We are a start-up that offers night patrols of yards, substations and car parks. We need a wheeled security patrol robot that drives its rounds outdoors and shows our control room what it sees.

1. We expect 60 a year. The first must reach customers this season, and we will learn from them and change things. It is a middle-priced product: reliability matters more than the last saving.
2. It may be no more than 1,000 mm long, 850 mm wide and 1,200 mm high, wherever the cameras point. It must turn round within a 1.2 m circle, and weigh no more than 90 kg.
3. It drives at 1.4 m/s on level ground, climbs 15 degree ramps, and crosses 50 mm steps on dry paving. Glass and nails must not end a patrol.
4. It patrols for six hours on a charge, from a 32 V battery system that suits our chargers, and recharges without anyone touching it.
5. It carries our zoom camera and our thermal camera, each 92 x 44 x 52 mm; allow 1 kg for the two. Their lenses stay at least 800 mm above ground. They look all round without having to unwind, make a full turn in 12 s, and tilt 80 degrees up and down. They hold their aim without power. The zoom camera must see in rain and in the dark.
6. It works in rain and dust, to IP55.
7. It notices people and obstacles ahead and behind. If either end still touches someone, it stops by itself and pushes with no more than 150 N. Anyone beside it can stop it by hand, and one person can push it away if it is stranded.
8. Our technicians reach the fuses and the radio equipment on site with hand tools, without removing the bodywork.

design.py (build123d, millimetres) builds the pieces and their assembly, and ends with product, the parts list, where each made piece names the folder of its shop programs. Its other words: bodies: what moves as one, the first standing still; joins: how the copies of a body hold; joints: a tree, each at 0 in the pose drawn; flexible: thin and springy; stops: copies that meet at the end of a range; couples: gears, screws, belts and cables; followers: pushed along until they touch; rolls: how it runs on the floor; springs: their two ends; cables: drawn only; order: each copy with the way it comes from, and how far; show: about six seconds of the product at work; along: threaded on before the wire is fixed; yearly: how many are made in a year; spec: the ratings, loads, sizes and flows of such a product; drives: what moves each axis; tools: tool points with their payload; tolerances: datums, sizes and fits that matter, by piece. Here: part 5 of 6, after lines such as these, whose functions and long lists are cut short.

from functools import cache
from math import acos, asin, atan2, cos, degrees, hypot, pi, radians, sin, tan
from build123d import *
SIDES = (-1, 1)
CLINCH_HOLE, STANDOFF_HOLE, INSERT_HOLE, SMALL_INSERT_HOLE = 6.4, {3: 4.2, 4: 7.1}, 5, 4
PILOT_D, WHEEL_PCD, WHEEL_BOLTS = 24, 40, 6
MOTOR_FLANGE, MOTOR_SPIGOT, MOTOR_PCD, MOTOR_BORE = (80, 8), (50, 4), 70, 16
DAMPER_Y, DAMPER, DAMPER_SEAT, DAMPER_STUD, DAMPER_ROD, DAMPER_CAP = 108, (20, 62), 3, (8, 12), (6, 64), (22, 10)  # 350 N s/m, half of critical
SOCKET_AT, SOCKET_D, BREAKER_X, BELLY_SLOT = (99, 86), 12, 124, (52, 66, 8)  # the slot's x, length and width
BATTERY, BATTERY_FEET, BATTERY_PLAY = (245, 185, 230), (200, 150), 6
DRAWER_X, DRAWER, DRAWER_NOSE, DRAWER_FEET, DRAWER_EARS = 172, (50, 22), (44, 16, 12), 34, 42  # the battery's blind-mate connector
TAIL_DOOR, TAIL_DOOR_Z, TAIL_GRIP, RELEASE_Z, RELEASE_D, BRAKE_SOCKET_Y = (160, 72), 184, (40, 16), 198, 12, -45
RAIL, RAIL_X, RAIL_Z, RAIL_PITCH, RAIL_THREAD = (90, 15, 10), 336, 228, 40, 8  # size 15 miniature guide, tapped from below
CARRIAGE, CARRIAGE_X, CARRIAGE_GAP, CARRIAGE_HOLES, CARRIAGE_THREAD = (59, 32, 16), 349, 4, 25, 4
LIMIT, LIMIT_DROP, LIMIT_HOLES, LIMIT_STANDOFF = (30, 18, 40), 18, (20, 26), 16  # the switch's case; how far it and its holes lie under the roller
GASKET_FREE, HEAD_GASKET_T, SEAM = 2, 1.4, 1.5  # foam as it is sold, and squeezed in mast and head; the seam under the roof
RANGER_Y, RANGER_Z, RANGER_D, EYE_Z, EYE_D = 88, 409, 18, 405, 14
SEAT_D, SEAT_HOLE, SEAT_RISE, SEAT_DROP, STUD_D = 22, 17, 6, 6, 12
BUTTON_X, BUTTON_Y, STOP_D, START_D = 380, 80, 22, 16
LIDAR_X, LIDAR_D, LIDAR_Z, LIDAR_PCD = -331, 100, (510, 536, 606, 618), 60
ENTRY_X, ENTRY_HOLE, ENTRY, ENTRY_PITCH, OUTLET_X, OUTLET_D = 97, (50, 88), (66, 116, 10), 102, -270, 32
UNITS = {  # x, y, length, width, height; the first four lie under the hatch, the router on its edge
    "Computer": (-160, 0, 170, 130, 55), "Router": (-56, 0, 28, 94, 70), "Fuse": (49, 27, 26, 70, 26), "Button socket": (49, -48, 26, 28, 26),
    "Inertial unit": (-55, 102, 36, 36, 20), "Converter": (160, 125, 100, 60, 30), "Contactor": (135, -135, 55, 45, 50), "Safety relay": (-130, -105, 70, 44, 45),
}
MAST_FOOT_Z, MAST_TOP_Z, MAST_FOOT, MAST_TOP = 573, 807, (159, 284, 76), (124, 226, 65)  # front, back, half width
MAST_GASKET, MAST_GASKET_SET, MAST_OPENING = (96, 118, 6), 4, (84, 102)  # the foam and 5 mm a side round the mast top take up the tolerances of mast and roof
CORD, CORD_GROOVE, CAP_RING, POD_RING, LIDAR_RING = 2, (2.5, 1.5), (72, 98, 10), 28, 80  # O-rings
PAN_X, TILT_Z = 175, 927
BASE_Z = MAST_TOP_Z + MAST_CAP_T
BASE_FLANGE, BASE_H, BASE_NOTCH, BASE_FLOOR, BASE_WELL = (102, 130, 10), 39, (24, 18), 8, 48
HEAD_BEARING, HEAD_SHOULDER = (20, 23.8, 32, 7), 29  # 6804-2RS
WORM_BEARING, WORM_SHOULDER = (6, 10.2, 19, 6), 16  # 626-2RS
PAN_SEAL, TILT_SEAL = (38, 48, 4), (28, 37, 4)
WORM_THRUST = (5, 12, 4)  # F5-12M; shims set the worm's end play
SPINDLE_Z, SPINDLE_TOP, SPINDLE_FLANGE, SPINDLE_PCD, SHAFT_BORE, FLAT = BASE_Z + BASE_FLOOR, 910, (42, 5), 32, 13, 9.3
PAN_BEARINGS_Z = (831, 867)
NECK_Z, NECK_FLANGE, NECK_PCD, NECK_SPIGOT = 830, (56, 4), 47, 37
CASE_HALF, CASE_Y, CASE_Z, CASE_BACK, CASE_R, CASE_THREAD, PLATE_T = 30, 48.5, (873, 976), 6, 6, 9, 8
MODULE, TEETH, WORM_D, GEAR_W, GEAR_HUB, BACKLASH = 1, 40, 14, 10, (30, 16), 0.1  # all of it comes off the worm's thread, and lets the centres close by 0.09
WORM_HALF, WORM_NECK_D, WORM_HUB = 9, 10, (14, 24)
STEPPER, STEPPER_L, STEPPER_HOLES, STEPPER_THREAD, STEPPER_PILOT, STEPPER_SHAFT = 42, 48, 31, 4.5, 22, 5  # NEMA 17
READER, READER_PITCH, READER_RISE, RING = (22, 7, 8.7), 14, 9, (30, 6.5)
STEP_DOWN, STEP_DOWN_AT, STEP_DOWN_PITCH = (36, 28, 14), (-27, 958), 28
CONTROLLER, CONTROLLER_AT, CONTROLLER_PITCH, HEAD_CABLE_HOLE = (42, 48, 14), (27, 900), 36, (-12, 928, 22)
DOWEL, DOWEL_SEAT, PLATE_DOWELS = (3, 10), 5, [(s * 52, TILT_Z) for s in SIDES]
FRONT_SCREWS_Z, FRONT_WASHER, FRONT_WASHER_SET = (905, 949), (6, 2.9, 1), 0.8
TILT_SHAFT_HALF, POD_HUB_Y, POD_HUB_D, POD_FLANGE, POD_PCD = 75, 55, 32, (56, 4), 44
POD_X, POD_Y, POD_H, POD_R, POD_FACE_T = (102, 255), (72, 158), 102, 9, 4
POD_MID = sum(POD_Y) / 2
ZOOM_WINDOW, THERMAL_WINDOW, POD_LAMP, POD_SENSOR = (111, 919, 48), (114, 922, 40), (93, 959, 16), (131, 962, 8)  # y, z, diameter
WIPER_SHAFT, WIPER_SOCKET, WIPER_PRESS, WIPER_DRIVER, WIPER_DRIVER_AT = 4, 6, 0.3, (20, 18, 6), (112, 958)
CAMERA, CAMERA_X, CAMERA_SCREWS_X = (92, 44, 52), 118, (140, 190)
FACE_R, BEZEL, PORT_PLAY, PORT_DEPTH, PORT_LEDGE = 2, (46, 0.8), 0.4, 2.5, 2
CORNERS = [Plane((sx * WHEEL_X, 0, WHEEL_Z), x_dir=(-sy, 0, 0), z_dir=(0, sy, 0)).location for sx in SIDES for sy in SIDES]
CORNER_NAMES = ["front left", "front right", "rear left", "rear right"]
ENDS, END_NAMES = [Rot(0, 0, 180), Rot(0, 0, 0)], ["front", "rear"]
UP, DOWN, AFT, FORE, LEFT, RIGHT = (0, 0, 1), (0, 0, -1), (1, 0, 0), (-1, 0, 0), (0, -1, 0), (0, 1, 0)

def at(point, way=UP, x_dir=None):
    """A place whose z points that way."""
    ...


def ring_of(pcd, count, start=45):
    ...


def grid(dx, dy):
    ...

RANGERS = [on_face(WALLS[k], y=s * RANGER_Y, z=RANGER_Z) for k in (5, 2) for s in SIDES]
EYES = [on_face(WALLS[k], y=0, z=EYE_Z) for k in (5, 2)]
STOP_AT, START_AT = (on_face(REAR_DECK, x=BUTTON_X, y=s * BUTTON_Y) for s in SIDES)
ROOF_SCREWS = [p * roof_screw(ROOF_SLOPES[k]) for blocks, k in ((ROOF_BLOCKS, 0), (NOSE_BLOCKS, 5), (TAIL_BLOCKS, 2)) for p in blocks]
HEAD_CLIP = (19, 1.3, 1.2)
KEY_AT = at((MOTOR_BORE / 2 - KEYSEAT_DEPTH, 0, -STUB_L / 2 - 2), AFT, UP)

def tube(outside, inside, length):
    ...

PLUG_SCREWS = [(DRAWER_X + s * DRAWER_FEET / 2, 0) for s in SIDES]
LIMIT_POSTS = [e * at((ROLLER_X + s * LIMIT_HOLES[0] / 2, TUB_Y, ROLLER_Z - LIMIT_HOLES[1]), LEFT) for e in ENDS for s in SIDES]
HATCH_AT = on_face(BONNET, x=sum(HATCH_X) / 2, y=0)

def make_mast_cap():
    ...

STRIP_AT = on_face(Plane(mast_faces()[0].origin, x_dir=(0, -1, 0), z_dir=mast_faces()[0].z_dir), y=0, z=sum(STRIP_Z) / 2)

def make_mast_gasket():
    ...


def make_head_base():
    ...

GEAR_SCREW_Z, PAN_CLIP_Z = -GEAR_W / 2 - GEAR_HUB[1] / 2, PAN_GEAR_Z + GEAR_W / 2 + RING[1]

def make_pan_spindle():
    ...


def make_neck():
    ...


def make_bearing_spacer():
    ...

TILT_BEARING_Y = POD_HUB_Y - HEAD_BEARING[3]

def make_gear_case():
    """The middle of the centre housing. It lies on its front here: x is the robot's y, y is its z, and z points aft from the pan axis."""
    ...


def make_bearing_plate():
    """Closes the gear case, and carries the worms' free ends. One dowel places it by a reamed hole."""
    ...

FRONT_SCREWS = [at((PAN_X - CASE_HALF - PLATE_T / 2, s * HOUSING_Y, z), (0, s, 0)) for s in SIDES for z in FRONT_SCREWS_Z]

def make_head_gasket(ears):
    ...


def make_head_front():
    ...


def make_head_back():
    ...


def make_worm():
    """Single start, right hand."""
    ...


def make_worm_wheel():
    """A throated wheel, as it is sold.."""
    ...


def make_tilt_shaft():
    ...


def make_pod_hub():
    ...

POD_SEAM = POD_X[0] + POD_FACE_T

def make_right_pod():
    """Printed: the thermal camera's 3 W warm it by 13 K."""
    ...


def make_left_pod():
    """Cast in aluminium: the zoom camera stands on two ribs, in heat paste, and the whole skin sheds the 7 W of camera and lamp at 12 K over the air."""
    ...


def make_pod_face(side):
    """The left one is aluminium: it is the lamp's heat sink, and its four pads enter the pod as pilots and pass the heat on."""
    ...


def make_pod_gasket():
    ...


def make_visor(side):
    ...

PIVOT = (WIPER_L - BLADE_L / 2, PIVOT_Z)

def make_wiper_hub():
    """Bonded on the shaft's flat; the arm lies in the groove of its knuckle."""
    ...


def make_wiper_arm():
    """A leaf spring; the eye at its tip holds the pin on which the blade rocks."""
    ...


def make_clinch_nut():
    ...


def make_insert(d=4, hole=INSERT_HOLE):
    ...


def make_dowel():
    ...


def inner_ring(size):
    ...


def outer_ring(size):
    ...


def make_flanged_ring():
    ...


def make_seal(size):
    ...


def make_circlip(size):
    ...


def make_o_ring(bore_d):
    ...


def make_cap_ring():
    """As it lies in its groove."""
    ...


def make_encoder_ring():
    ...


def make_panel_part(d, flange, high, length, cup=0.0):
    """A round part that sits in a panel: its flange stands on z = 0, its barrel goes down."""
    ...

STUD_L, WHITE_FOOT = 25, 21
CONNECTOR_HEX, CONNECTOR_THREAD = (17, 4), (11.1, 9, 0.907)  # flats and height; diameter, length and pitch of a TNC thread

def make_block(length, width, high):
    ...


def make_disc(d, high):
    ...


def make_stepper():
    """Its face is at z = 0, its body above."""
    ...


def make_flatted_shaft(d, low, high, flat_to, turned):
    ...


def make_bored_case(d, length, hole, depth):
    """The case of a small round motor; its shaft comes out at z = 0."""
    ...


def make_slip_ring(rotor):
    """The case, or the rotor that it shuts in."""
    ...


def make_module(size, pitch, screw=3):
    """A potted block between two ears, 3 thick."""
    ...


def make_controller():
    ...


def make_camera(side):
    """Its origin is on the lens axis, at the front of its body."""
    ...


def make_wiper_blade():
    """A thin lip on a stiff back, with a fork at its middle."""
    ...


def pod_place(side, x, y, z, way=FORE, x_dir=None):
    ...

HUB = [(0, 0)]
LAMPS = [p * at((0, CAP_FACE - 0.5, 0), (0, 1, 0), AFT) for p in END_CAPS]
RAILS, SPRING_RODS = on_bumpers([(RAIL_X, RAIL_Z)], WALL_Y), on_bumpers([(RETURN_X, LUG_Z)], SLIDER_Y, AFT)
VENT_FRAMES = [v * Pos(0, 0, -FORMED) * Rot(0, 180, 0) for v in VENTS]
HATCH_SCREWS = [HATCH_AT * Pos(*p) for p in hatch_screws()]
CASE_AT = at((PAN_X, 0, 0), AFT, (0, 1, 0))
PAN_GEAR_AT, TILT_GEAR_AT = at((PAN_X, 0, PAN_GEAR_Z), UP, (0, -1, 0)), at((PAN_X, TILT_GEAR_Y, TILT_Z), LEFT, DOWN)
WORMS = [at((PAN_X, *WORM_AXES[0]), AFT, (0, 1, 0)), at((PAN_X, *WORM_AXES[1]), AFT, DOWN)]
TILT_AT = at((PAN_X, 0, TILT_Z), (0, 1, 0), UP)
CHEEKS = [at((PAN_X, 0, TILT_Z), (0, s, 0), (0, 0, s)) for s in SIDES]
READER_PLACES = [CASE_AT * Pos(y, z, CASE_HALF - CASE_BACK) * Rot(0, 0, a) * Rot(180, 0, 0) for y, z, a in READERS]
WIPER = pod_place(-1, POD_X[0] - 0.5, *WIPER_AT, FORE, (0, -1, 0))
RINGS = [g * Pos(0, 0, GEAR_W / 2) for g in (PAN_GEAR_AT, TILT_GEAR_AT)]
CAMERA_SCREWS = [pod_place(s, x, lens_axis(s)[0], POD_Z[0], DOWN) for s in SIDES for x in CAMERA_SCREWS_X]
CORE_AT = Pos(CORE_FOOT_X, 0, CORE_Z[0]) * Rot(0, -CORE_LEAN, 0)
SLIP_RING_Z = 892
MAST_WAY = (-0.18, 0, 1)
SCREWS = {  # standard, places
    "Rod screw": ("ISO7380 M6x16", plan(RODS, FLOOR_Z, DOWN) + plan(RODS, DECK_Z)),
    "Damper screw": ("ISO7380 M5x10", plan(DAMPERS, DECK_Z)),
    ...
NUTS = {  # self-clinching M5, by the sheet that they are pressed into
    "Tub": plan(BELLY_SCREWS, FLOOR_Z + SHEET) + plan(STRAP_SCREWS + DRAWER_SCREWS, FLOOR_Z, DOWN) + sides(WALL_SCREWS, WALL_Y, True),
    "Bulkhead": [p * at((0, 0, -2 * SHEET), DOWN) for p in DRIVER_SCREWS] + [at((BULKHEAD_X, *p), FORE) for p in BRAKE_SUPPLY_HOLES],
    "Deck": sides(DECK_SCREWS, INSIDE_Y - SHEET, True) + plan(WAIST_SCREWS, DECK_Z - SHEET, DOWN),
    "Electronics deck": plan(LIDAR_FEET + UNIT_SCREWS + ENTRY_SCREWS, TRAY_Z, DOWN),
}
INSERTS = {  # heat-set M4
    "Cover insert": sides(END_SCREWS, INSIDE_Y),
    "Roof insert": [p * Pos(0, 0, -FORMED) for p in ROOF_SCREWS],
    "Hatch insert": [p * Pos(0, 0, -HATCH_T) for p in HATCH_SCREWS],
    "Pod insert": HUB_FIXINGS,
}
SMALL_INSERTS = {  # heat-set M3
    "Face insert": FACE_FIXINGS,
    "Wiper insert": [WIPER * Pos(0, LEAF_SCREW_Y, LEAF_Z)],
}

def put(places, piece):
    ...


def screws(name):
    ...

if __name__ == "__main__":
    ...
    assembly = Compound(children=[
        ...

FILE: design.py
        Pos(PAN_X, 0, MAST_TOP_Z - (MAST_GASKET[2] + MAST_GASKET_SET) / 2) * make_mast_gasket(),  # Mast gasket-1
        Pos(PAN_X, 0, MAST_TOP_Z) * make_mast_cap(),  # Mast cap-1
        Pos(PAN_X, 0, BASE_Z - CORD_GROOVE[1] / 2) * make_cap_ring(),  # Base O-ring-1
        Pos(PAN_X, 0, BASE_Z) * make_head_base(),  # Head base-1
        Pos(PAN_X, 0, SPINDLE_Z) * Rot(0, 0, -90) * make_pan_spindle(),  # Pan spindle-1
        Pos(PAN_X, 0, BASE_Z + BASE_H - PAN_SEAL[2] - 1) * make_seal(PAN_SEAL),  # Pan seal-1
        Pos(PAN_X, 0, SLIP_RING_Z) * make_slip_ring(False),  # Slip ring-1
        Pos(PAN_X, 0, SLIP_RING_Z) * make_slip_ring(True),  # Slip ring rotor-1
        Pos(PAN_X, 0, NECK_Z) * make_neck(),  # Neck-1
        *put([Pos(PAN_X, 0, z) for z in PAN_BEARINGS_Z], outer_ring(HEAD_BEARING)),  # Pan bearing
        *put([Pos(PAN_X, 0, z) for z in PAN_BEARINGS_Z], inner_ring(HEAD_BEARING)),  # Pan bearing ring
        *put([c * Pos(0, 0, TILT_BEARING_Y) for c in CHEEKS], make_flanged_ring()),  # Tilt bearing
        *put([c * Pos(0, 0, TILT_BEARING_Y) for c in CHEEKS], inner_ring(HEAD_BEARING)),  # Tilt bearing ring
        Pos(PAN_X, 0, PAN_BEARINGS_Z[0] + HEAD_BEARING[3]) * make_bearing_spacer(),  # Bearing spacer-1
        CASE_AT * make_gear_case(),  # Gear case-1

        *put([PAN_GEAR_AT, TILT_GEAR_AT], make_worm_wheel()),  # Worm wheel
        Pos(PAN_X, 0, PAN_CLIP_Z) * make_circlip(HEAD_CLIP),  # Pan circlip-1
        *put(WORMS, make_worm()),  # Worm
        *put([w * Pos(0, 0, CASE_HALF) for w in WORMS], make_stepper()),  # Stepper
        *put([w * Pos(0, 0, CASE_HALF) for w in WORMS], make_flatted_shaft(STEPPER_SHAFT, -19, 20, -4, -90)),  # Stepper shaft
        *put([w * Pos(0, 0, -CASE_HALF - WORM_BEARING[3]) for w in WORMS], outer_ring(WORM_BEARING)),  # Worm bearing
        *put([w * Pos(0, 0, -CASE_HALF - WORM_BEARING[3]) for w in WORMS], inner_ring(WORM_BEARING)),  # Worm bearing ring
        *put([w * Pos(0, 0, WORM_HUB[1]) for w in WORMS], tube(WORM_THRUST[1], WORM_THRUST[0], 1.2)),  # Thrust washer
        *put([w * Pos(0, 0, WORM_HUB[1] + 1.2) for w in WORMS], tube(WORM_THRUST[1], WORM_THRUST[0] + 0.2, WORM_THRUST[2] - 1.2)),  # Thrust bearing
        CASE_AT * Pos(0, 0, -CASE_HALF - PLATE_T) * make_bearing_plate(),  # Bearing plate-1
        *put([CASE_AT * Pos(*p, DOWEL_SEAT - DOWEL[1] - CASE_HALF) for p in PLATE_DOWELS], make_dowel()),  # Plate dowel
        *put(RINGS, make_encoder_ring()),  # Encoder ring
        *put(READER_PLACES, make_module(READER, READER_PITCH)),  # Encoder
        CASE_AT * Pos(*CONTROLLER_AT, CASE_HALF) * make_controller(),  # Head controller-1
        CASE_AT * Pos(*STEP_DOWN_AT, CASE_HALF) * make_module(STEP_DOWN, STEP_DOWN_PITCH),  # Camera converter-1
        Pos() * make_head_front(),  # Head front-1
        Pos() * make_head_back(),  # Head back-1
        CASE_AT * Pos(0, 0, -CASE_HALF - (HEAD_GASKET_T + GASKET_FREE) / 2) * make_head_gasket(False),  # Front gasket-1
        CASE_AT * Pos(0, 0, CASE_HALF + (HEAD_GASKET_T - GASKET_FREE) / 2) * make_head_gasket(True),  # Back gasket-1
        *put(FRONT_SCREWS, tube(*FRONT_WASHER)),  # Front washer
        TILT_AT * make_tilt_shaft(),  # Tilt shaft-1
        *put([c * Pos(0, 0, POD_HUB_Y) for c in CHEEKS], make_seal(TILT_SEAL)),  # Tilt seal
        *put([c * Pos(0, 0, POD_HUB_Y) for c in CHEEKS], make_pod_hub()),  # Pod hub
        Pos() * make_left_pod(),  # Left pod-1
        Pos() * make_right_pod(),  # Right pod-1
        Pos() * make_pod_face(-1),  # Left pod face-1
        Pos() * make_pod_face(1),  # Right pod face-1
        *put([at((POD_SEAM + (HEAD_GASKET_T - GASKET_FREE) / 2, (s - 1) * POD_MID, 0), AFT, RIGHT) for s in SIDES], make_pod_gasket()),  # Pod gasket
        *put([c * Pos(0, 0, POD_Y[0] + CORD_GROOVE[1] / 2) for c in CHEEKS], make_o_ring(POD_RING)),  # Pod O-ring
        Pos() * make_visor(-1),  # Left visor-1
        Pos() * make_visor(1),  # Right visor-1
        Pos(CAMERA_X, -ZOOM_WINDOW[0], ZOOM_WINDOW[1]) * make_camera(-1),  # Zoom camera-1
        Pos(CAMERA_X, *THERMAL_WINDOW[:2]) * make_camera(1),  # Thermal camera-1
        *put(CAMERA_SCREWS, tube(*FRONT_WASHER)),  # Camera washer
        pod_place(-1, POD_X[0] + PORT_DEPTH, *ZOOM_WINDOW[:2]) * make_disc(ZOOM_WINDOW[2], 2.5),  # Zoom window-1
        pod_place(1, POD_X[0] + PORT_DEPTH, *THERMAL_WINDOW[:2]) * make_disc(THERMAL_WINDOW[2], 2.5),  # Thermal window-1
        pod_place(-1, POD_X[0] + PORT_DEPTH, *POD_LAMP[:2]) * make_panel_part(POD_LAMP[2] - 4.4, POD_LAMP[2], 2.5, 12),  # Camera lamp-1
        pod_place(-1, POD_X[0] + PORT_DEPTH, *POD_SENSOR[:2]) * make_panel_part(POD_SENSOR[2] - 4.4, POD_SENSOR[2], 2.5, 6),  # Light sensor-1
        WIPER * Pos(0, 0, -POD_FACE_T - 0.5) * make_bored_case(16, 30, 4.1, 10),  # Wiper motor-1
        WIPER * Pos(0, 0, WIPER_SOCKET) * Rot(180, 0, 0) * make_flatted_shaft(WIPER_SHAFT, 0, 20.5, 6.5, 0),  # Wiper shaft-1
        pod_place(-1, POD_SEAM, *WIPER_DRIVER_AT, AFT, RIGHT) * make_block(*WIPER_DRIVER),  # Wiper driver-1
        WIPER * make_wiper_hub(),  # Wiper hub-1
        WIPER * make_wiper_arm(),  # Wiper arm-1
        WIPER * make_wiper_blade(),  # Wiper blade-1
        WIPER * at((-DOWEL[1] / 2, *PIVOT), AFT) * make_dowel(),  # Wiper pin-1
        *put(NUTS["Tub"], make_clinch_nut()),  # Tub nut
        *put(NUTS["Bulkhead"], make_clinch_nut()),  # Bulkhead nut
        *put(NUTS["Deck"], make_clinch_nut()),  # Deck nut
        *put(NUTS["Electronics deck"], make_clinch_nut()),  # Electronics deck nut
        *put(INSERTS["Cover insert"], make_insert()),  # Cover insert
        *put(INSERTS["Roof insert"], make_insert()),  # Roof insert
        *put(INSERTS["Hatch insert"], make_insert()),  # Hatch insert
        *put(INSERTS["Pod insert"], make_insert()),  # Pod insert
        *put(SMALL_INSERTS["Face insert"], make_insert(3, SMALL_INSERT_HOLE)),  # Face insert
        *put(SMALL_INSERTS["Wiper insert"], make_insert(3, SMALL_INSERT_HOLE)),  # Wiper insert
        *screws("Rod screw"),  # Rod screw
        *screws("Damper screw"),  # Damper screw
        *screws("Belly screw"),  # Belly screw
        *screws("Battery screw"),  # Battery screw
        *screws("Drawer screw"),  # Drawer screw
        *screws("Strap screw"),  # Strap screw
        *screws("Driver screw"),  # Driver screw
        *screws("Side screw"),  # Side screw
        *screws("End cover screw"),  # End cover screw
        *screws("Rail screw"),  # Rail screw
        *screws("Slider screw"),  # Slider screw
        *screws("Spring rod screw"),  # Spring rod screw
        *screws("Switch screw"),  # Switch screw
        *screws("Brake converter screw"),  # Brake converter screw
        *screws("Bumper screw"),  # Bumper screw
        *screws("Guard screw"),  # Guard screw
        *screws("End cap screw"),  # End cap screw
        *screws("Contact screw"),  # Contact screw
        *screws("Terminal screw"),  # Terminal screw
        *screws("Sleeve screw"),  # Sleeve screw
        *screws("Motor screw"),  # Motor screw
        *screws("Hub screw"),  # Hub screw
        *screws("Wheel bolt"),  # Wheel bolt
        *screws("Cap screw"),  # Cap screw
        *screws("Post screw"),  # Post screw
        *screws("Stand screw"),  # Stand screw
        *screws("Mast screw"),  # Mast screw
        *screws("Shell screw"),  # Shell screw
        *screws("Vent screw"),  # Vent screw
        *screws("Unit screw"),  # Unit screw
        *screws("Entry screw"),  # Entry screw
        *screws("Board screw"),  # Board screw
        *screws("Bracket screw"),  # Bracket screw
        *screws("Lidar screw"),  # Lidar screw
        *screws("Roof screw"),  # Roof screw
        *screws("Hatch screw"),  # Hatch screw
        *screws("Mast cap screw"),  # Mast cap screw
        *screws("Base screw"),  # Base screw
        *screws("Spindle screw"),  # Spindle screw
        *screws("Neck screw"),  # Neck screw
        *screws("Stepper screw"),  # Stepper screw
        *screws("Reader screw"),  # Reader screw
        *screws("Controller screw"),  # Controller screw
        *screws("Plate screw"),  # Plate screw
        *screws("Front screw"),  # Front screw
        *screws("Back screw"),  # Back screw
        *screws("Worm set screw"),  # Worm set screw
        *screws("Wheel set screw"),  # Wheel set screw
        *screws("Tilt stop screw"),  # Tilt stop screw
        *screws("Pod set screw"),  # Pod set screw
        *screws("Pod screw"),  # Pod screw
        *screws("Camera screw"),  # Camera screw
        *screws("Face screw"),  # Face screw
        *screws("Wiper screw"),  # Wiper screw
        *screws("Visor screw"),  # Visor screw
    ])


# ---------------------------------------------------------------- the product

GREY, BLACK, ANODISED, BRIGHT, STEEL = "#7e8e99 paint", "#17181a paint", "#17181a anodised aluminium", "aluminium", "stainless steel"
SHEET_ALU, BAR_ALU, NYLON = "aluminium 5052-H32", "aluminium 6061-T6", "PA12"
MADE = {  # material, finish
    "Tub": (SHEET_ALU, GREY), "Bulkhead": (SHEET_ALU, GREY), "Deck": (SHEET_ALU, BRIGHT), "Belly pan": (SHEET_ALU, GREY), "Battery strap": (SHEET_ALU, BRIGHT),
    "Side cover": (SHEET_ALU, BLACK), "Front trim plate": (SHEET_ALU, BRIGHT), "Rear trim plate": (SHEET_ALU, BRIGHT), "Nose cover": (NYLON, GREY), "Tail cover": (NYLON, GREY),
    "Charging contact": ("copper", "nickel"), "Bumper hoop": ("structural steel S355", BLACK), "Bumper bracket": ("structural steel S355", BLACK), "Bumper web": ("steel DC01", BLACK),
    "Bumper guard": (SHEET_ALU, GREY), "End cap": (NYLON, GREY), "Mirrored end cap": (NYLON, GREY), "Reflector bezel": ("acrylic", "black plastic"), "Reflector": ("acrylic", "white plastic"),
    "Guide rod": ("hardened shaft steel", "chrome"), "Droop buffer": ("rubber NR", "black rubber"), "Bump sleeve": ("rubber NR", "black rubber"), "Spring": ("spring steel", BLACK),
    "Carrier": (BAR_ALU, BRIGHT), "Drive sleeve": (BAR_ALU, ANODISED), "Bearing hub": (BAR_ALU, ANODISED), "Dust shield": (SHEET_ALU, BLACK), "Axle": ("steel C45", "zinc steel"),
    "Rim": ("aluminium A356", "#e4dfd2 polished aluminium"), "Tyre": ("rubber NR", "black rubber"), "Hub cap": (BAR_ALU, GREY), "Post": (BAR_ALU, BRIGHT),
    "Waist end": (NYLON, GREY), "Waist side": (NYLON, GREY), "Shell": ("ABS", GREY), "Front band": ("acrylic", "#141518 plastic"), "Rear band": ("acrylic", "#141518 plastic"),
    "Vent frame": (NYLON, "black plastic"), "Roof block": (NYLON, "grey plastic"), "Nose block": (NYLON, "grey plastic"), "Roof": ("ABS", GREY), "Lidar collar": ("foam", "black rubber"), "Antenna seat": (NYLON, BLACK),
    "Electronics deck": (SHEET_ALU, BRIGHT), "Power board": ("FR4", "green"), "Lidar bracket": (SHEET_ALU, BRIGHT), "Lidar pedestal": (BAR_ALU, ANODISED),
    "Mast foot": (SHEET_ALU, BRIGHT), "Mast tube": ("aluminium 6063-T6", BRIGHT), "Mast top": (SHEET_ALU, BRIGHT), "Mast collar": (NYLON, BLACK), "Mast cover": (NYLON, GREY),
    "Light guide": ("acrylic", "#10e6ea plastic"), "Mast cap": (BAR_ALU, GREY), "Head base": (BAR_ALU, GREY), "Pan spindle": ("stainless steel 303", STEEL), "Neck": (BAR_ALU, ANODISED),
    "Bearing spacer": ("stainless steel 303", STEEL), "Gear case": (BAR_ALU, GREY), "Worm": ("alloy steel 42CrMo4", "steel"), "Bearing plate": (BAR_ALU, BRIGHT), "Head front": (NYLON, GREY),
    "Head back": (NYLON, GREY), "Tilt shaft": ("stainless steel 303", STEEL), "Pod hub": (BAR_ALU, ANODISED), "Left pod": ("aluminium A356", BLACK), "Right pod": (NYLON, BLACK),
    "Left pod face": (BAR_ALU, BLACK), "Right pod face": (NYLON, BLACK), "Left visor": (NYLON, GREY), "Right visor": (NYLON, GREY), "Wiper arm": ("spring steel", GREY), "Wiper hub": (NYLON, GREY),
    "Mast stand": (SHEET_ALU, BRIGHT), "Antenna wedge": (NYLON, "grey plastic"), "Mirrored lidar bracket": (SHEET_ALU, BRIGHT),
    "Tail block": (NYLON, "grey plastic"), "Shell flange": ("ABS", "grey plastic"), "Roof flange": ("ABS", "grey plastic"), "Hatch frame": (NYLON, "grey plastic"), "Hatch": (SHEET_ALU, GREY),
    **{name: ("foam", "black rubber") for name in ("Battery pad", "Mast gasket", "Collar gasket", "Front gasket", "Back gasket", "Pod gasket")},  # closed-cell EPDM
    "Bumper slider": (BAR_ALU, ANODISED), "Tail bracket": ("structural steel S355", BLACK), "Spring rod": (BAR_ALU, ANODISED), "Rebound ring": ("rubber EPDM", "black rubber"),
    "Wheel spacer": (BAR_ALU, BRIGHT), "Bumper spring": ("spring steel", "zinc steel"), "Collar seat": (NYLON, "grey plastic"),
}


def bought(name, grams, finish="black plastic", material="aluminium", **more):
    return {"bought": name, "grams": grams, "finish": finish, "material": material, **more}


def thread(d, start, end, male=False, pitch=None):
    return {"male": male, "d": d, "pitch": pitch or {3: 0.5, 4: 0.7, 5: 0.8, 8: 1.25}[d], "from": list(start), "to": list(end)}


def tapped(d, points, depth, z=0):
    return [thread(d, (*p, z), (*p, z + depth)) for p in points]


def stud(d, length, pitch=1):
    return [thread(d, (0, 0, 0), (0, 0, -length), True, pitch)]


def panel_nut(d, height, pitch=1):
    return bought(f"panel nut M{d} x {pitch}", 3, material="PA6", threads=[thread(d, (0, 0, 0), (0, 0, height), pitch=pitch)])


GEAR_MOTOR = "round-bodied brushless gear motor 32 V 200 W 3000 rpm, 57 mm can, 60 mm round planetary gearbox 30:1 with hollow output, spring brake 24 V and encoder, IP65"
STEPPER_NAME, SLIP_RING, WIPER_MOTOR = "NEMA 17 stepper motor 24 V 2 A 0.59 N m", "capsule slip ring 12 ways, 2 A and Ethernet", "wiper gear motor 12 V 1 W with limit switches and sealed shaft"
LIDAR, RADIO, FLANGED_BEARING = "lidar 16 lines 100 m, 12 V 10 W", "glass-fibre radio antenna with sealed TNC plug", "flanged ball bearing F6804-2RS"
THRUST_BEARING, HYDRAULIC_DAMPER = "thrust ball bearing F5-12M", "hydraulic coil-over damper 20 mm, stroke 35, 350 N s/m, stainless rod"
DRAWER_CONNECTOR, FOAM_TAPE = "blind-mate drawer connector, 2 x 75 A, 2 x 15 A and 6 signal poles, floating insert, IP65", "self-adhesive soft closed-cell EPDM foam tape"
BALL_GUIDE = "stainless miniature ball guide, size 15, rail 90 long, sealed long carriage, 9 kN and 58 N m"
LIMIT_SWITCH = "safety limit switch with roller plunger, two positive-break contacts 24 V 1 A, opens at 2 of 5 mm, IP67"
BLACK_SCREWS = ("Side screw", "End cover screw", "Bumper screw", "Sleeve screw", "Motor screw", "Hub screw", "Roof screw", "Hatch screw", "Visor screw", "Face screw", "Camera screw")
CAMERA_THREADS = [thread(3, (x - CAMERA_X, 0, -CAMERA[2] / 2), (x - CAMERA_X, 0, 10 - CAMERA[2] / 2)) for x in CAMERA_SCREWS_X]
ANTENNA_THREADS = [thread(CONNECTOR_THREAD[0], (0, 0, 0), (0, 0, CONNECTOR_THREAD[1]), pitch=CONNECTOR_THREAD[2])]
CONNECTOR_TOP = [thread(CONNECTOR_THREAD[0], (0, 0, CONNECTOR_HEX[1]), (0, 0, CONNECTOR_HEX[1] + CONNECTOR_THREAD[1]), True, CONNECTOR_THREAD[2])]
BOUGHT = {
    "Battery": bought("LiFePO4 battery pack 32 V 40 Ah, 40 A and 60 A briefly, with protection board, thermistor and a reserve outlet behind a diode, IP65", 13000, "#2a5fae paint", "steel", threads=tapped(5, grid(*BATTERY_FEET), 10)),
    "Main breaker": bought("DC circuit breaker and main switch 48 V 50 A, with auxiliary break contact and sealed knob, IP65", 80, material="PA6", threads=stud(SOCKET_D, -7)), "Breaker nut": {"bought": "ISO4035 M12x1"},
    "Battery plug": bought(f"plug of a {DRAWER_CONNECTOR}", 60, material="PA6", threads=tapped(5, [(x - DRAWER_X, y) for x, y in PLUG_SCREWS], 10)),
    "Battery socket": bought(f"socket of a {DRAWER_CONNECTOR}", 45, material="PA6"), "Belly vent": bought("self-adhesive vent membrane 72 x 20, ePTFE on nylon fleece, IP66", 1, material="PA6"),
    "Brake release": bought("key switch 12 mm with spring return, 48 V 2 A, IP67", 18, STEEL, STEEL, threads=stud(RELEASE_D, 12)), "Brake release nut": {"bought": "ISO4035 M12x1"},
    "Brake socket": bought("power socket M12 with cap and blocking diode, keyed unlike the charger's, 36 V 3 A", 22, "chrome", "brass", threads=stud(SOCKET_D, 14)), "Brake socket nut": {"bought": "ISO4035 M12x1"},
    "Brake converter": bought("potted DC converter 20 to 40 V in, 24 V 36 W out, current limited, with blocking diode, IP67", 80),
    "Bumper rail": bought(BALL_GUIDE, 95, STEEL, STEEL, threads=tapped(4, [(k * RAIL_PITCH, 0) for k in (-1, 0, 1)], RAIL_THREAD)),
    "Bumper carriage": bought(BALL_GUIDE, 92, STEEL, STEEL, threads=tapped(3, grid(CARRIAGE_HOLES, CARRIAGE_HOLES), -CARRIAGE_THREAD, CARRIAGE[2])),
    "Bumper switch": bought(LIMIT_SWITCH, 55, material="zinc"), "Switch plunger": bought(LIMIT_SWITCH, 15, STEEL, STEEL), "Switch standoff": {"bought": f"STANDOFF M4x{LIMIT_STANDOFF}"},
    "Bumper pad": {"bought": "FOOT 12x3"}, "Spring rod washer": bought("wide washer ISO 7093 M4", 0.8, STEEL, STEEL),
    "Terminal washer": {"bought": "DIN137 M3"}, "Terminal nut": {"bought": "ISO4032 M3", "material": "brass", "finish": "nickel"},
    "Damper": bought(HYDRAULIC_DAMPER, 55, ANODISED, threads=stud(*DAMPER_STUD, 1.25)), "Damper rod": bought(HYDRAULIC_DAMPER, 25, STEEL, STEEL, threads=tapped(5, HUB, 1 - DAMPER_CAP[1])),
    "Charging socket": bought("charging socket M12 with cap, 36.5 V 10 A", 22, "chrome", "brass", threads=stud(SOCKET_D, 14)),
    "Socket nut": {"bought": "ISO4035 M12x1"}, "Antenna nut": {"bought": "ISO4035 M12x1"}, "Start button nut": {"bought": "ISO4035 M16x1"}, "Contact nut": {"bought": "ISO4032 M3"},
    "Wheel driver": bought("two-channel servo driver 20 to 48 V, 2 x 20 A peak, CAN, two-channel STO, two brake outputs on a supply of their own, IP65", 520),
    "Guide bushing": bought("plain linear bushing 12 x 21 x 30, PTFE liner in an aluminium shell, 3700 N, with a wiper at each end", 19, ANODISED),
    "Gear motor": bought(GEAR_MOTOR, 2200, "black paint", threads=tapped(5, ring_of(MOTOR_PCD, 4), -MOTOR_FLANGE[1])), "Gear motor output": bought(GEAR_MOTOR, 120, "steel", "steel"),
    "Wheel bearing": {"bought": "BEARING 6005"}, "Wheel bearing ring": {"bought": "BEARING 6005"}, "Pan bearing": {"bought": "BEARING 6804"}, "Pan bearing ring": {"bought": "BEARING 6804"},
    "Tilt bearing": bought(FLANGED_BEARING, 14, "steel", "steel"), "Tilt bearing ring": bought(FLANGED_BEARING, 7, "steel", "steel"),
    "Worm bearing": {"bought": "BEARING 626"}, "Worm bearing ring": {"bought": "BEARING 626"},
    "Wheel seal": bought("shaft lip seal 30 x 47 x 7", 12, "black rubber", "rubber NBR"), "Pan seal": bought("shaft lip seal 38 x 48 x 4", 3, "black rubber", "rubber NBR"),
    "Tilt seal": bought("shaft lip seal 28 x 37 x 4", 2, "black rubber", "rubber NBR"), "Axle key": bought("parallel key DIN 6885 A 5 x 5 x 20", 4, "steel", "steel"),
    "Axle circlip": bought("circlip DIN 471 25", 2, "blackened steel", "spring steel", flexible=True), "Pan circlip": bought("circlip DIN 471 20", 1, "blackened steel", "spring steel", flexible=True),
    "Chin ranger": bought("twin ultrasonic ranger 12 V 0.3 W, RS-485", 25, material="ABS"), "Ranger": bought("ultrasonic ranger 12 V 0.3 W with angled face, RS-485", 15, "dark grey plastic", "ABS", threads=stud(RANGER_D, 16)),
    "Driving camera": bought("driving camera 12 V 1 W", 15, "dark grey plastic", "ABS", threads=stud(EYE_D, 16)), "Fan": bought("fan 40 mm 24 V 1.5 W", 18, material="PBT"), "Speaker": bought("speaker 40 mm 4 ohm 3 W", 30, material="ABS"),
    "Shell washer": bought("bonded sealing washer M5", 0.4, STEEL, STEEL), "Roof gasket": bought(f"{FOAM_TAPE} 8 x 8, 2400 long", 18, "black rubber", "foam"),
    "Hatch gasket": bought(f"{FOAM_TAPE} 8 x 8, 1050 long", 8, "black rubber", "foam"), "Bay gasket": bought(f"{FOAM_TAPE} 10 x 12, 1500 long", 21, "black rubber", "foam"),
    "Cable entry": bought("split cable entry frame with sealing inserts for ten leads, IP65", 70, material="PA6"),
    "Air outlet": bought("breather M32 with filter mat, IP55", 14, material="PA6", threads=stud(OUTLET_D, 12, 1.5)), "Air outlet nut": panel_nut(OUTLET_D, 6, 1.5),
    "Roof washer": bought("EPDM sealing washer M4", 0.1, "black rubber", "rubber EPDM"), **{name: bought("EPDM sealing washer M3", 0.1, "black rubber", "rubber EPDM") for name in ("Front washer", "Camera washer")},
    "Pod O-ring": {"bought": f"ORING {POD_RING}x{CORD}"}, "Lidar O-ring": {"bought": f"ORING {LIDAR_RING}x{CORD}"},
    "Base O-ring": bought("O-ring 100 x 2", 1, "black rubber", "rubber EPDM"), "Antenna washer": {"bought": "ISO7089 M12"},
    "Antenna seal": bought("sealing washer 12 x 16 x 1.5", 0.2, "black rubber", "rubber EPDM"),
    "Antenna connector": bought("TNC bulkhead connector with M12 stud, IP67", 25, "nickel", "brass", threads=stud(STUD_D, STUD_L) + CONNECTOR_TOP),
    "Edge trim": bought("edge trim for 3 mm sheet, 240 long", 2, "black rubber", "rubber EPDM"), "Plate dowel": {"bought": "ISO2338 3x10"}, "Wiper pin": {"bought": "ISO2338 3x10", "finish": STEEL},
    "Mast grommet": bought("grommet for a 24 mm hole", 1, "black rubber", "rubber EPDM"), "Vent filter": bought("open-cell filter mat 12 mm", 0.4, "black rubber", "foam"),
    "Ring terminal": bought("ring terminal M3 for 2.5 mm2", 0.35, "tin", "copper"), "Head coupler": bought("keyed in-line plug and socket, 12 poles, 2 A and Ethernet", 35, material="PA6"),
    "Thrust bearing": bought(THRUST_BEARING, 1.5, "steel", "steel"), "Thrust washer": bought(THRUST_BEARING, 0.7, "steel", "steel"),
    "Radio antenna": bought(RADIO, 50, material="brass", threads=ANTENNA_THREADS), "Radome": bought(RADIO, 60, "white plastic", "glass fibre"),
    "Whip antenna": bought("whip antenna with sealed TNC plug", 45, material="ABS", threads=ANTENNA_THREADS),
    "Stop button": bought("emergency stop button 22 mm, two break contacts 24 V 3 A", 45, "#d01820 plastic", "PA6", threads=stud(STOP_D, 14)),
    "Stop button nut": panel_nut(STOP_D, 5), "Ranger nut": panel_nut(RANGER_D, 4), "Driving camera nut": panel_nut(EYE_D, 4),
    "Start button": bought("latching push button 16 mm 36 V 2 A with ring light", 20, STEEL, STEEL, threads=stud(START_D, 16)),
    "Computer": bought("fanless industrial computer 24 V 35 W with CAN, RS-485, Ethernet and digital outputs", 1100, "dark grey paint"), "Inertial unit": bought("inertial unit 5 V 0.5 W", 45, "red paint"),
    "Converter": bought("DC converter 32 V to 24 V 200 W with enable input", 260, BRIGHT), "Router": bought("4G, Wi-Fi and radio router 24 V 6 W", 240),
    "Fuse": bought("fuse holder with slow 40 A and 10 A fuses, 58 V", 70), "Button socket": bought("junction box with two keyed M8 sockets of four poles, 48 V 3 A", 30, material="PA6"),
    "Contactor": bought("DC contactor 48 V 80 A with precharge and mirror contact, coil 24 V 3 W", 230),
    "Safety relay": bought("two-channel safety relay 24 V 2 W, inputs for stop button, two bumper switches, feedback and reset, four contacts of 3 A", 200, "yellow plastic"), "Standoff": {"bought": "STANDOFF M3x10"},
    "Lidar": bought(LIDAR, 380, "#9fadb6 paint", threads=tapped(4, ring_of(LIDAR_PCD, 4), 11)), "Lidar window": bought(LIDAR, 380, "#101012 plastic", "PC"), "Lidar cap": bought(LIDAR, 90, "#9fadb6 paint"),
    "Light strip": bought("LED strip 24 V 2 W, three colours, common anode", 10, "white plastic", "FR4"),
    "Slip ring": bought(SLIP_RING, 5, material="ABS"), "Slip ring rotor": bought(SLIP_RING, 2, material="ABS"),
    "Stepper": bought(STEPPER_NAME, 380, "blackened steel", "steel", threads=tapped(3, grid(STEPPER_HOLES, STEPPER_HOLES), STEPPER_THREAD)), "Stepper shaft": bought(STEPPER_NAME, 6, "steel", "steel"),
    "Worm wheel": bought("throated worm wheel, module 1, 40 teeth, right hand, bore 20 H7 with an M5 thread in its hub", 130, "bronze", "phosphor bronze",
                         threads=[thread(5, (0, -GEAR_HUB[0] / 2, GEAR_SCREW_Z), (0, -HEAD_BEARING[0] / 2, GEAR_SCREW_Z))]),
    "Encoder ring": bought("magnetic encoder ring 20 x 30 x 6.5", 15, "blackened steel", "steel"),
    "Encoder": bought("absolute encoder read head 5 V", 4, material="ABS"),
    "Head controller": bought("two-axis stepper controller 24 V 2 x 2 A with separate motor supply and Ethernet switch", 45, "green plastic"),
    "Camera converter": bought("potted DC converter 24 V to 12 V 20 W", 20, material="ABS"), "Wiper driver": bought("motor bridge and lamp driver 12 V 1 A with sensor input, RS-485", 3, "green plastic", "FR4"),
    "Zoom camera": bought("zoom camera block 32x, 12 V 5 W", 300, threads=CAMERA_THREADS), "Thermal camera": bought("thermal camera 384 x 288, 12 V 3 W", 220, threads=CAMERA_THREADS),
    "Zoom window": bought("coated glass window 48 x 2.5", 11, "#24403f paint", "glass"), "Thermal window": bought("germanium window 40 x 2.5", 17, "#35565a paint", "glass"),
    "Camera lamp": bought("LED lamp 12 V 3 W in an aluminium barrel", 8, "#3a4a4c plastic"), "Light sensor": bought("light sensor 5 V", 1, "#3a4a4c plastic", "PC"),
    "Wiper motor": bought(WIPER_MOTOR, 25, "steel", "steel"), "Wiper shaft": bought(WIPER_MOTOR, 2, "steel", "steel"), "Wiper blade": bought("wiper blade 52 mm, EPDM lip on a stiff back with centre fork", 2, "black rubber", "rubber EPDM"),
    **{f"{sheet} nut": {"bought": "CLINCH M5"} for sheet in NUTS}, **{name: {"bought": "INSERT M4x6"} for name in INSERTS}, **{name: {"bought": "INSERT M3x6"} for name in SMALL_INSERTS},
    **{name: {"bought": standard, "material": STEEL, "finish": f"#17181a {STEEL}" if name in BLACK_SCREWS else STEEL} for name, (standard, _) in SCREWS.items()},  # A2-70
    "Terminal screw": {"bought": SCREWS["Terminal screw"][0], "material": "brass", "finish": "nickel"},
}


def of(name, *numbers):
    return [f"{name}-{n}" for n in numbers]


def run(name, first, last):
    return of(name, *range(first, last + 1))


def share(name, k, each=1):
    """The copies that belong to the k-th corner, side or end."""
    return run(name, k * each + 1, (k + 1) * each)


def pairs(a, b, how):
    """Joins each of a to its share of b."""
    return [[name, b[k * len(b) // len(a)], how] for k, name in enumerate(a)]


def axis_of(place):
    return [round(v, 4) + 0 for v in Plane(place).z_dir]


def step(copies, way=UP, travel=60):
    return {"put": [copies] if isinstance(copies, str) else copies, "from": list(way), "travel": travel}


def along(name, places, travel, numbers=None, sign=1):
    """Steps that bring copies in along their own axes."""
    ways = {}
    for n in numbers or range(1, len(places) + 1):
        ways.setdefault(tuple(sign * v + 0 for v in axis_of(places[n - 1])), []).append(f"{name}-{n}")
    return [step(copies, way, travel) for way, copies in ways.items()]


def drive(name, first=1, last=None):
    standard, places = SCREWS[name]
    return along(name, places, float(standard.split("x")[1]) + 2, range(first, (last or len(places)) + 1))


def group(name, *steps):
    return {"group": name, "steps": [s for item in steps for s in (item if isinstance(item, list) else [item])]}


def first(copy):
    return {"put": [copy]}


def corner_steps(k):
    """Carrier, drive cartridge and wheel of one corner, each built aside."""
    n, out = k + 1, axis_of(CORNERS[k])
    back, key = [-v + 0 for v in out], axis_of(CORNERS[k] * KEY_AT)
    return [
        group(f"carrier {n}", first(f"Carrier-{n}"), step(of("Guide bushing", 4 * k + 1, 4 * k + 3), DOWN, 35), step(of("Guide bushing", 4 * k + 2, 4 * k + 4), UP, 35),
              step([f"Damper-{n}", f"Damper rod-{n}"], UP, 15), step(f"Spring-{n}", UP, 110), step(share("Guide rod", k, 2), UP, 200), step(share("Droop buffer", k, 2), DOWN, 15), step(share("Bump sleeve", k, 2), UP, 20)),
        # Flat tools press each bearing on both rings. For the axle the hub stands on the inboard inner ring, and the spacer backs up the outboard one.
        group(f"hub {n}", first(f"Bearing hub-{n}"), step(bearing("Wheel", 2 * n - 1), back, 25), step(f"Wheel spacer-{n}", out, 50), step(bearing("Wheel", 2 * n), out, 25),
              step(f"Wheel seal-{n}", out, 12), step(f"Axle-{n}", out, 95), step(f"Axle circlip-{n}", back, 40), step(f"Axle key-{n}", key, 12),
              step([f"Gear motor-{n}", f"Gear motor output-{n}"], back, 35), drive("Motor screw", 2 * k + 1, 2 * k + 2)),
        group(f"wheel {n}", first(f"Rim-{n}"), step(f"Tyre-{n}", out, 100)),
    ]


def slide_steps(k):
    """Sliders, springs and switch of one bumper. Each spring is pressed in between bulkhead and lug, and its rod is passed through both."""
    out = (FORE, AFT)[k]
    return [step(share("Bumper pad", k, 2), out, 10), step(share("Bumper slider", k, 2), out, 80), *drive("Slider screw", 8 * k + 1, 8 * k + 8), step(share("Bumper spring", k, 2), UP, 30),
            *[step(share(name, k, 2), out, 95) for name in ("Spring rod", "Rebound ring", "Spring rod washer")], step([f"Bumper switch-{k + 1}", f"Switch plunger-{k + 1}"], DOWN, 20)]


def mount_wheel(k):
    """The wheel comes in below the bumper's end."""
    out, inward = axis_of(CORNERS[k])[1], 1 if k < 2 else -1
    return {"put": [f"@wheel {k + 1}"], "path": [[0, 7 * out, 0], [48 * inward, 0, -48], [0, 190 * out, 0]]}


def pod_steps(k):
    """A pod goes on the shaft open. Its lead is drawn out through the mouth and plugged into the camera; then camera, face and visor follow."""
    side, name = SIDES[k], ("Left", "Right")[k]
    inward = (0, -side, 0)
    face = [step(["Zoom window-1", "Camera lamp-1", "Light sensor-1"], FORE, 20), step(["Wiper motor-1", "Wiper shaft-1"], AFT, 25), step("Wiper driver-1", AFT, 10)] if side < 0 else [step("Thermal window-1", FORE, 10)]
    wiper = [group("wiper", first("Wiper hub-1"), step("Wiper insert-1", FORE, 8), step("Wiper arm-1", FORE, 10), drive("Wiper screw"), step("Wiper blade-1", AFT, 10), step("Wiper pin-1", LEFT, 12)),
             step("@wiper", FORE, 15)] if side < 0 else []
    inserts = [step(run("Pod insert", 1, 4), inward, 10), step(run("Face insert", 1, 4), FORE, 10)] if side > 0 else []
    return [group(f"{name} pod", first(f"{name} pod-1"), inserts, step(f"Pod O-ring-{k + 1}", inward, 10), step(f"Pod hub-{k + 1}", inward, 15), drive("Pod screw", 4 * k + 1, 4 * k + 4)),
            step(f"@{name} pod", (0, side, 0), 30), *drive("Pod set screw", k + 1, k + 1), step(("Zoom camera-1", "Thermal camera-1")[k], FORE, 115), step(share("Camera washer", k, 2), DOWN, 5),
            *drive("Camera screw", 2 * k + 1, 2 * k + 2), group(f"{name} face", first(f"{name} pod face-1"), step(f"Pod gasket-{k + 1}", AFT, 20), face, wiper),
            step(f"@{name} face", FORE, 40), *drive("Face screw", 4 * k + 1, 4 * k + 4), step(f"{name} visor-1", UP, 110), *drive("Visor screw", 2 * k + 1, 2 * k + 2)]


def bearing(name, n):
    return [f"{name} bearing-{n}", f"{name} bearing ring-{n}"]


CAPS = [f"{name}-{n}" for n in (1, 2) for name in ("End cap", "Mirrored end cap")]
BRACKETS = [run("Bumper bracket", 1, 2), run("Tail bracket", 1, 2)]
BLOCKS = run("Roof block", 1, 8) + run("Nose block", 1, 2) + run("Tail block", 1, 3)
ORDER = group(
    "robot",
    first("Tub-1"), step(run("Bulkhead", 1, 2), UP, 220), along("Tub nut", NUTS["Tub"], 6), along("Bulkhead nut", NUTS["Bulkhead"], 6), step("Battery socket-1", UP, 20), drive("Drawer screw"),
    along("Switch standoff", LIMIT_POSTS, 20, sign=-1), [step([f"Bumper rail-{k + 1}", f"Bumper carriage-{k + 1}"], axis_of(p), 20) for k, p in enumerate(RAILS)], drive("Rail screw"),
    slide_steps(0), slide_steps(1), drive("Spring rod screw"), drive("Switch screw"), step("Brake converter-1", AFT, 20), drive("Brake converter screw"),
    *[corner_steps(k) for k in range(4)], *[step(f"@carrier {n}", UP, 230) for n in range(1, 5)], drive("Rod screw", 1, 8),
    step(run("Wheel driver", 1, 2), UP, 100), drive("Driver screw"), group("strap", first("Battery strap-1"), step("Battery pad-1", DOWN, 20)), step("@strap", UP, 220), drive("Strap screw"),
    group("deck", first("Deck-1"), along("Deck nut", NUTS["Deck"], 6), step(run("Edge trim", 1, 2), UP, 10), step(run("Post", 1, 4) + run("Mast stand", 1, 2), UP, 10), drive("Post screw", 1, 4), drive("Stand screw")),
    step("@deck", UP, 40), drive("Rod screw", 9, 16), drive("Damper screw"),
    group("nose", first("Nose cover-1"), along("Cover insert", INSERTS["Cover insert"], 3.2, (1, 2, 5, 6))), step("@nose", FORE, 110),
    group("tail", first("Tail cover-1"), along("Cover insert", INSERTS["Cover insert"], 3.2, (3, 4, 7, 8)), step(run("Charging contact", 1, 2), AFT, 10), drive("Contact screw"), step(run("Contact nut", 1, 4), FORE, 10),
          drive("Terminal screw"), *[step(run(name, 1, 2), FORE, 10) for name in ("Ring terminal", "Terminal washer", "Terminal nut")], step(["Brake release-1", "Brake socket-1"], AFT, 25), step(["Brake release nut-1", "Brake socket nut-1"], FORE, 20)),
    step("@tail", AFT, 110),
    *[[step(f"Side cover-{k + 1}", way, 30), step([f"Front trim plate-{k + 1}", f"Rear trim plate-{k + 1}"], way, 10)] for k, way in enumerate((LEFT, RIGHT))], drive("Side screw"), drive("End cover screw"),
    along("Drive sleeve", CORNERS, 20), along("Dust shield", CORNERS, 70), drive("Sleeve screw"), *[step(f"@hub {k + 1}", axis_of(c), 200) for k, c in enumerate(CORNERS)], drive("Hub screw"),
    *[[group(f"bumper {k + 1}", first(f"Bumper hoop-{k + 1}"), step(BRACKETS[k], way, 40), step(share("Bumper web", k, 2), UP, 20)), step(f"@bumper {k + 1}", out, 120)]
      for k, (out, way) in enumerate(((FORE, AFT), (AFT, DOWN)))], drive("Bumper screw"), step("Bumper guard-1", FORE, 70), drive("Guard screw"),
    [mount_wheel(k) for k in range(4)], drive("Wheel bolt"), along("Hub cap", CORNERS, 10), drive("Cap screw"),
    *[[group(f"end cap {k + 1}", first(CAPS[k]), [step(f"{name}-{k + 1}", axis_of(p), 5) for name in ("Reflector bezel", "Reflector")]), step(f"@end cap {k + 1}", AFT if k < 2 else FORE, 45)] for k, p in enumerate(LAMPS)],

    drive("End cap screw"), step(run("Waist side", 1, 2), UP, 60),
    *[[group(f"chin {k + 1}", first(f"Waist end-{k + 1}"), step(f"Chin ranger-{k + 1}", way, 8)), step(f"@chin {k + 1}", UP, 80)] for k, way in enumerate((AFT, FORE))],
    group("shell", first("Shell-1"), step("Front band-1", FORE, 150), step("Rear band-1", AFT, 150), along("Ranger", RANGERS, 30), along("Driving camera", EYES, 30),
          along("Ranger nut", RANGERS, 22, sign=-1), along("Driving camera nut", EYES, 20, sign=-1), along("Vent frame", VENT_FRAMES, 15), along("Vent filter", VENT_FRAMES, 15),
          step("Fan-1", axis_of(VENT_FRAMES[0]), 10), step("Speaker-1", axis_of(VENT_FRAMES[1]), 10), drive("Vent screw"), step(BLOCKS, UP, 30),
          along("Roof insert", INSERTS["Roof insert"], 10), step("Shell flange-1", UP, 30), step("Roof gasket-1", UP, 30), step("Bay gasket-1", UP, 30)),
    step("@shell", UP, 40), step(run("Shell washer", 1, 8), UP, 10), drive("Shell screw"),
    group("electronics", first("Electronics deck-1"), along("Electronics deck nut", NUTS["Electronics deck"], 6), step(run("Standoff", 1, 4), DOWN, 12), step([f"{name}-1" for name in UNITS], UP, 20), drive("Unit screw"),
          step("Power board-1", UP, 20), drive("Board screw"), step("Air outlet-1", DOWN, 15), step("Air outlet nut-1", UP, 12)),
    step("@electronics", UP, 130), drive("Post screw", 5, 6), step("Cable entry-1", UP, 15), drive("Entry screw"),
    group("lidar", first("Lidar pedestal-1"), step("Collar seat-1", DOWN, 30), step("Lidar collar-1", UP, 45), step("Lidar O-ring-1", UP, 10), step(["Lidar-1", "Lidar window-1", "Lidar cap-1"], UP, 15),
          step(["Lidar bracket-1", "Mirrored lidar bracket-1"], DOWN, 35), drive("Lidar screw")),
    step("@lidar", UP, 130), drive("Bracket screw"), drive("Post screw", 7, 8),
    group("mast", first("Mast foot-1"), step("Mast tube-1", UP, 20), step("Mast top-1", UP, 20), step("Mast grommet-1", axis_of(CORE_AT * at((0, 0, 0), FORE)), 10)),
    step("@mast", UP, 130), drive("Mast screw"), {"put": ["Head coupler-1"], "path": [[round(v, 2) for v in Vector(axis_of(CORE_AT)) * 85], [0, 0, 60]]},
    group("roof", first("Roof-1"), step(run("Antenna seat", 1, 6), UP, 20), step(run("Antenna seal", 1, 6), UP, 5),
          step(run("Antenna connector", 1, 6), UP, 30),
          step(run("Antenna wedge", 1, 6), DOWN, 20), step(run("Antenna washer", 1, 6), DOWN, 14), step(run("Antenna nut", 1, 6), DOWN, 12),
          *[step([f"Radio antenna-{n}", f"Radome-{n}"], UP, 30) for n in (1, 2)], step(run("Whip antenna", 1, 4), UP, 30),
          step(["Stop button-1", "Start button-1"], axis_of(STOP_AT), 40), step(["Stop button nut-1", "Start button nut-1"], [-v + 0 for v in axis_of(STOP_AT)], 35),
          step("Roof flange-1", DOWN, 25), step("Hatch frame-1", [-v + 0 for v in axis_of(HATCH_AT)], 15), along("Hatch insert", INSERTS["Hatch insert"], 10), step("Hatch gasket-1", axis_of(HATCH_AT), 15)),
    {"put": ["@roof"], "path": [[0, 0, 140], [-40, 0, 80], [0, 0, 130]]}, along("Roof washer", ROOF_SCREWS, 5), drive("Roof screw"), step("Mast collar-1", MAST_WAY, 320), step("Collar gasket-1", MAST_WAY, 250),
    group("mast cover", first("Mast cover-1"), step("Light strip-1", [-v + 0 for v in axis_of(STRIP_AT)], 10), step("Light guide-1", axis_of(STRIP_AT), 10)), step("@mast cover", MAST_WAY, 250),
    # The leads of antennas, buttons and light strip hang down into the bay, and are plugged in through the hatch before it is closed.
    step("Hatch-1", axis_of(HATCH_AT), 15), step(run("Roof washer", len(ROOF_SCREWS) + 1, len(ROOF_SCREWS + HATCH_SCREWS)), axis_of(HATCH_AT), 5), drive("Hatch screw"),
    step("Mast gasket-1", UP, 20), step("Mast cap-1", UP, 20), drive("Mast cap screw"), step("Base O-ring-1", UP, 10),
    group("base", first("Head base-1"), step("Pan spindle-1", UP, 45), drive("Spindle screw"), step("Pan seal-1", UP, 60), step(["Slip ring-1", "Slip ring rotor-1"], UP, 45)), step("@base", UP, 20), drive("Base screw"),
    group("housing", first("Gear case-1"), step(run("Plate dowel", 1, 2), FORE, 10), group("neck", first("Neck-1"), step(bearing("Pan", 1), DOWN, 12), step("Bearing spacer-1", UP, 40), step(bearing("Pan", 2), UP, 12)), step("@neck", DOWN, 20), drive("Neck screw"),
          step(bearing("Tilt", 1), LEFT, 15), step(bearing("Tilt", 2), RIGHT, 15), step("Tilt seal-1", LEFT, 8), step("Tilt seal-2", RIGHT, 8),
          *[[group(f"drive {n}", {"put": [f"Stepper-{n}", f"Stepper shaft-{n}"]}, step([f"Thrust bearing-{n}", f"Thrust washer-{n}"], FORE, 20), step(f"Worm-{n}", FORE, 20), drive("Worm set screw", n, n)), step(f"@drive {n}", AFT, 75)] for n in (1, 2)],
          drive("Stepper screw"), step(run("Encoder", 1, 2), FORE, 60), drive("Reader screw"), step(["Head controller-1", "Camera converter-1"], AFT, 20), drive("Controller screw"),
          # With the case on its right cheek, the tilt wheel's hub rests on that bearing's ring while the shaft goes in; the pan wheel stands on its own bearing likewise.
          *[group(f"wheel set {n}", first(f"Worm wheel-{n}"), step(f"Encoder ring-{n}", axis_of(RINGS[n - 1]), 10)) for n in (1, 2)], {"put": ["@wheel set 1"], "path": [[0, 3.5, 0], [-70, 0, 0]]}),
    step("@housing", UP, 85), drive("Wheel set screw"), {"put": ["Pan circlip-1"], "path": [[0, 0, 6], [-70, 0, 0]]},
    {"put": ["@wheel set 2"], "path": [[0, 0, -3], [-70, 0, 0]]}, step("Tilt shaft-1", LEFT, 150), drive("Tilt stop screw"),
    # Both camera leads are threaded now, from the open case through the shaft's window and out of its ends.
    group("plate", first("Bearing plate-1"), step(bearing("Worm", 1), AFT, 8), step(bearing("Worm", 2), AFT, 8)), step("@plate", FORE, 15), drive("Plate screw"),
    step("Front gasket-1", FORE, 20), step("Head front-1", FORE, 20), along("Front washer", FRONT_SCREWS, 5), drive("Front screw"),
    pod_steps(0), pod_steps(1), step("Back gasket-1", AFT, 60), step("Head back-1", AFT, 60), drive("Back screw"),
    # The pan is wired on the bench with its breaker off, and plugs itself in as it is raised.
    group("belly", first("Belly pan-1"), step("Belly vent-1", RIGHT, 10), step("Charging socket-1", LEFT, 20), step(["Socket nut-1", "Main breaker-1"], RIGHT, 20), step("Breaker nut-1", LEFT, 20), step(["Battery-1", "Battery plug-1"], UP, 60), drive("Battery screw")),
    step("@belly", DOWN, 240), drive("Belly screw"),
)["steps"]

BODIES = {"frame": ["Tub-1"]}
for k, corner in enumerate(CORNER_NAMES):
    BODIES[f"{corner} carrier"] = [c for name, each in (("Carrier", 1), ("Damper", 1), ("Guide bushing", 4), ("Drive sleeve", 1), ("Gear motor", 1), ("Bearing hub", 1), ("Dust shield", 1), ("Wheel bearing", 2),
                                                        ("Wheel seal", 1), ("Sleeve screw", 4), ("Motor screw", 2), ("Hub screw", 4)) for c in share(name, k, each)]
    BODIES[f"{corner} wheel"] = [c for name, each in (("Axle", 1), ("Axle key", 1), ("Axle circlip", 1), ("Wheel bearing ring", 2), ("Wheel spacer", 1), ("Gear motor output", 1), ("Rim", 1), ("Tyre", 1), ("Hub cap", 1),
                                                      ("Wheel bolt", WHEEL_BOLTS), ("Cap screw", 4)) for c in share(name, k, each)]
every = lambda *names: [c for name in names for c in run(name, 1, len(SCREWS[name][1]))]
for k, end in enumerate(END_NAMES):
    BODIES[f"{end} bumper"] = BRACKETS[k] + [c for name, each in (("Bumper hoop", 1), ("Bumper web", 2), ("Bumper slider", 2), ("Bumper carriage", 2), ("Slider screw", 8), ("Bumper screw", 4), ("End cap", 1),
                                                                  ("Mirrored end cap", 1), ("End cap screw", 2), ("Reflector bezel", 2), ("Reflector", 2)) for c in share(name, k, each)]
    BODIES[f"{end} plunger"] = share("Switch plunger", k)
BODIES["front bumper"] += ["Bumper guard-1"] + every("Guard screw")
BODIES["head"] = (["Gear case-1", "Neck-1", "Bearing plate-1", "Head front-1", "Head back-1", "Head controller-1", "Camera converter-1", "Slip ring rotor-1", "Front gasket-1", "Back gasket-1"] + run("Front washer", 1, 4)
                  + [c for name in ("Pan bearing", "Tilt bearing", "Stepper", "Worm bearing", "Thrust bearing", "Encoder", "Tilt seal", "Plate dowel") for c in run(name, 1, 2)] + every("Neck screw", "Stepper screw", "Reader screw", "Controller screw", "Plate screw", "Front screw", "Back screw"))
BODIES["cameras"] = (["Tilt shaft-1", "Worm wheel-2", "Tilt stop screw-1", "Encoder ring-2", "Wiper driver-1", "Zoom camera-1", "Thermal camera-1", "Zoom window-1", "Thermal window-1", "Camera lamp-1", "Light sensor-1", "Wiper motor-1"]
                     + [f"{side} {name}-1" for side in ("Left", "Right") for name in ("pod", "pod face", "visor")] + [c for name in ("Tilt bearing ring", "Pod hub", "Pod gasket", "Pod O-ring") for c in run(name, 1, 2)] + run("Pod insert", 1, 4)
                     + run("Face insert", 1, 4) + run("Camera washer", 1, 4) + every("Pod set screw", "Pod screw", "Camera screw", "Face screw", "Visor screw"))
for n, name in ((1, "pan"), (2, "tilt")):
    BODIES[f"{name} worm"] = [f"{piece}-{n}" for piece in ("Worm", "Stepper shaft", "Worm set screw", "Worm bearing ring", "Thrust washer")]
BODIES["wiper"] = ["Wiper hub-1", "Wiper shaft-1", "Wiper insert-1", "Wiper screw-1", "Wiper arm-1"]
BODIES["wiper blade"] = ["Wiper blade-1", "Wiper pin-1"]

JOINS = [  # all metal threads but the antennas' are set with medium threadlocker, which is no join here
    *pairs(run("Bulkhead", 1, 2), ["Tub-1"], "weld"), *pairs(BRACKETS[0] + BRACKETS[1], run("Bumper hoop", 1, 2), "weld"), *pairs(run("Bumper web", 1, 4), run("Bumper hoop", 1, 2), "weld"),  # TIG
    *pairs(["Mast foot-1", "Mast top-1"], ["Mast tube-1"], "weld"),
    *[[f"{sheet} nut-{k + 1}", f"{sheet}-{2 if sheet == 'Bulkhead' and p.position.X > 0 else 1}", "press"] for sheet, places in NUTS.items() for k, p in enumerate(places)],
    *pairs(run("Standoff", 1, 4), ["Electronics deck-1"], "press"), *pairs(run("Switch standoff", 1, 4), ["Tub-1"], "press"),
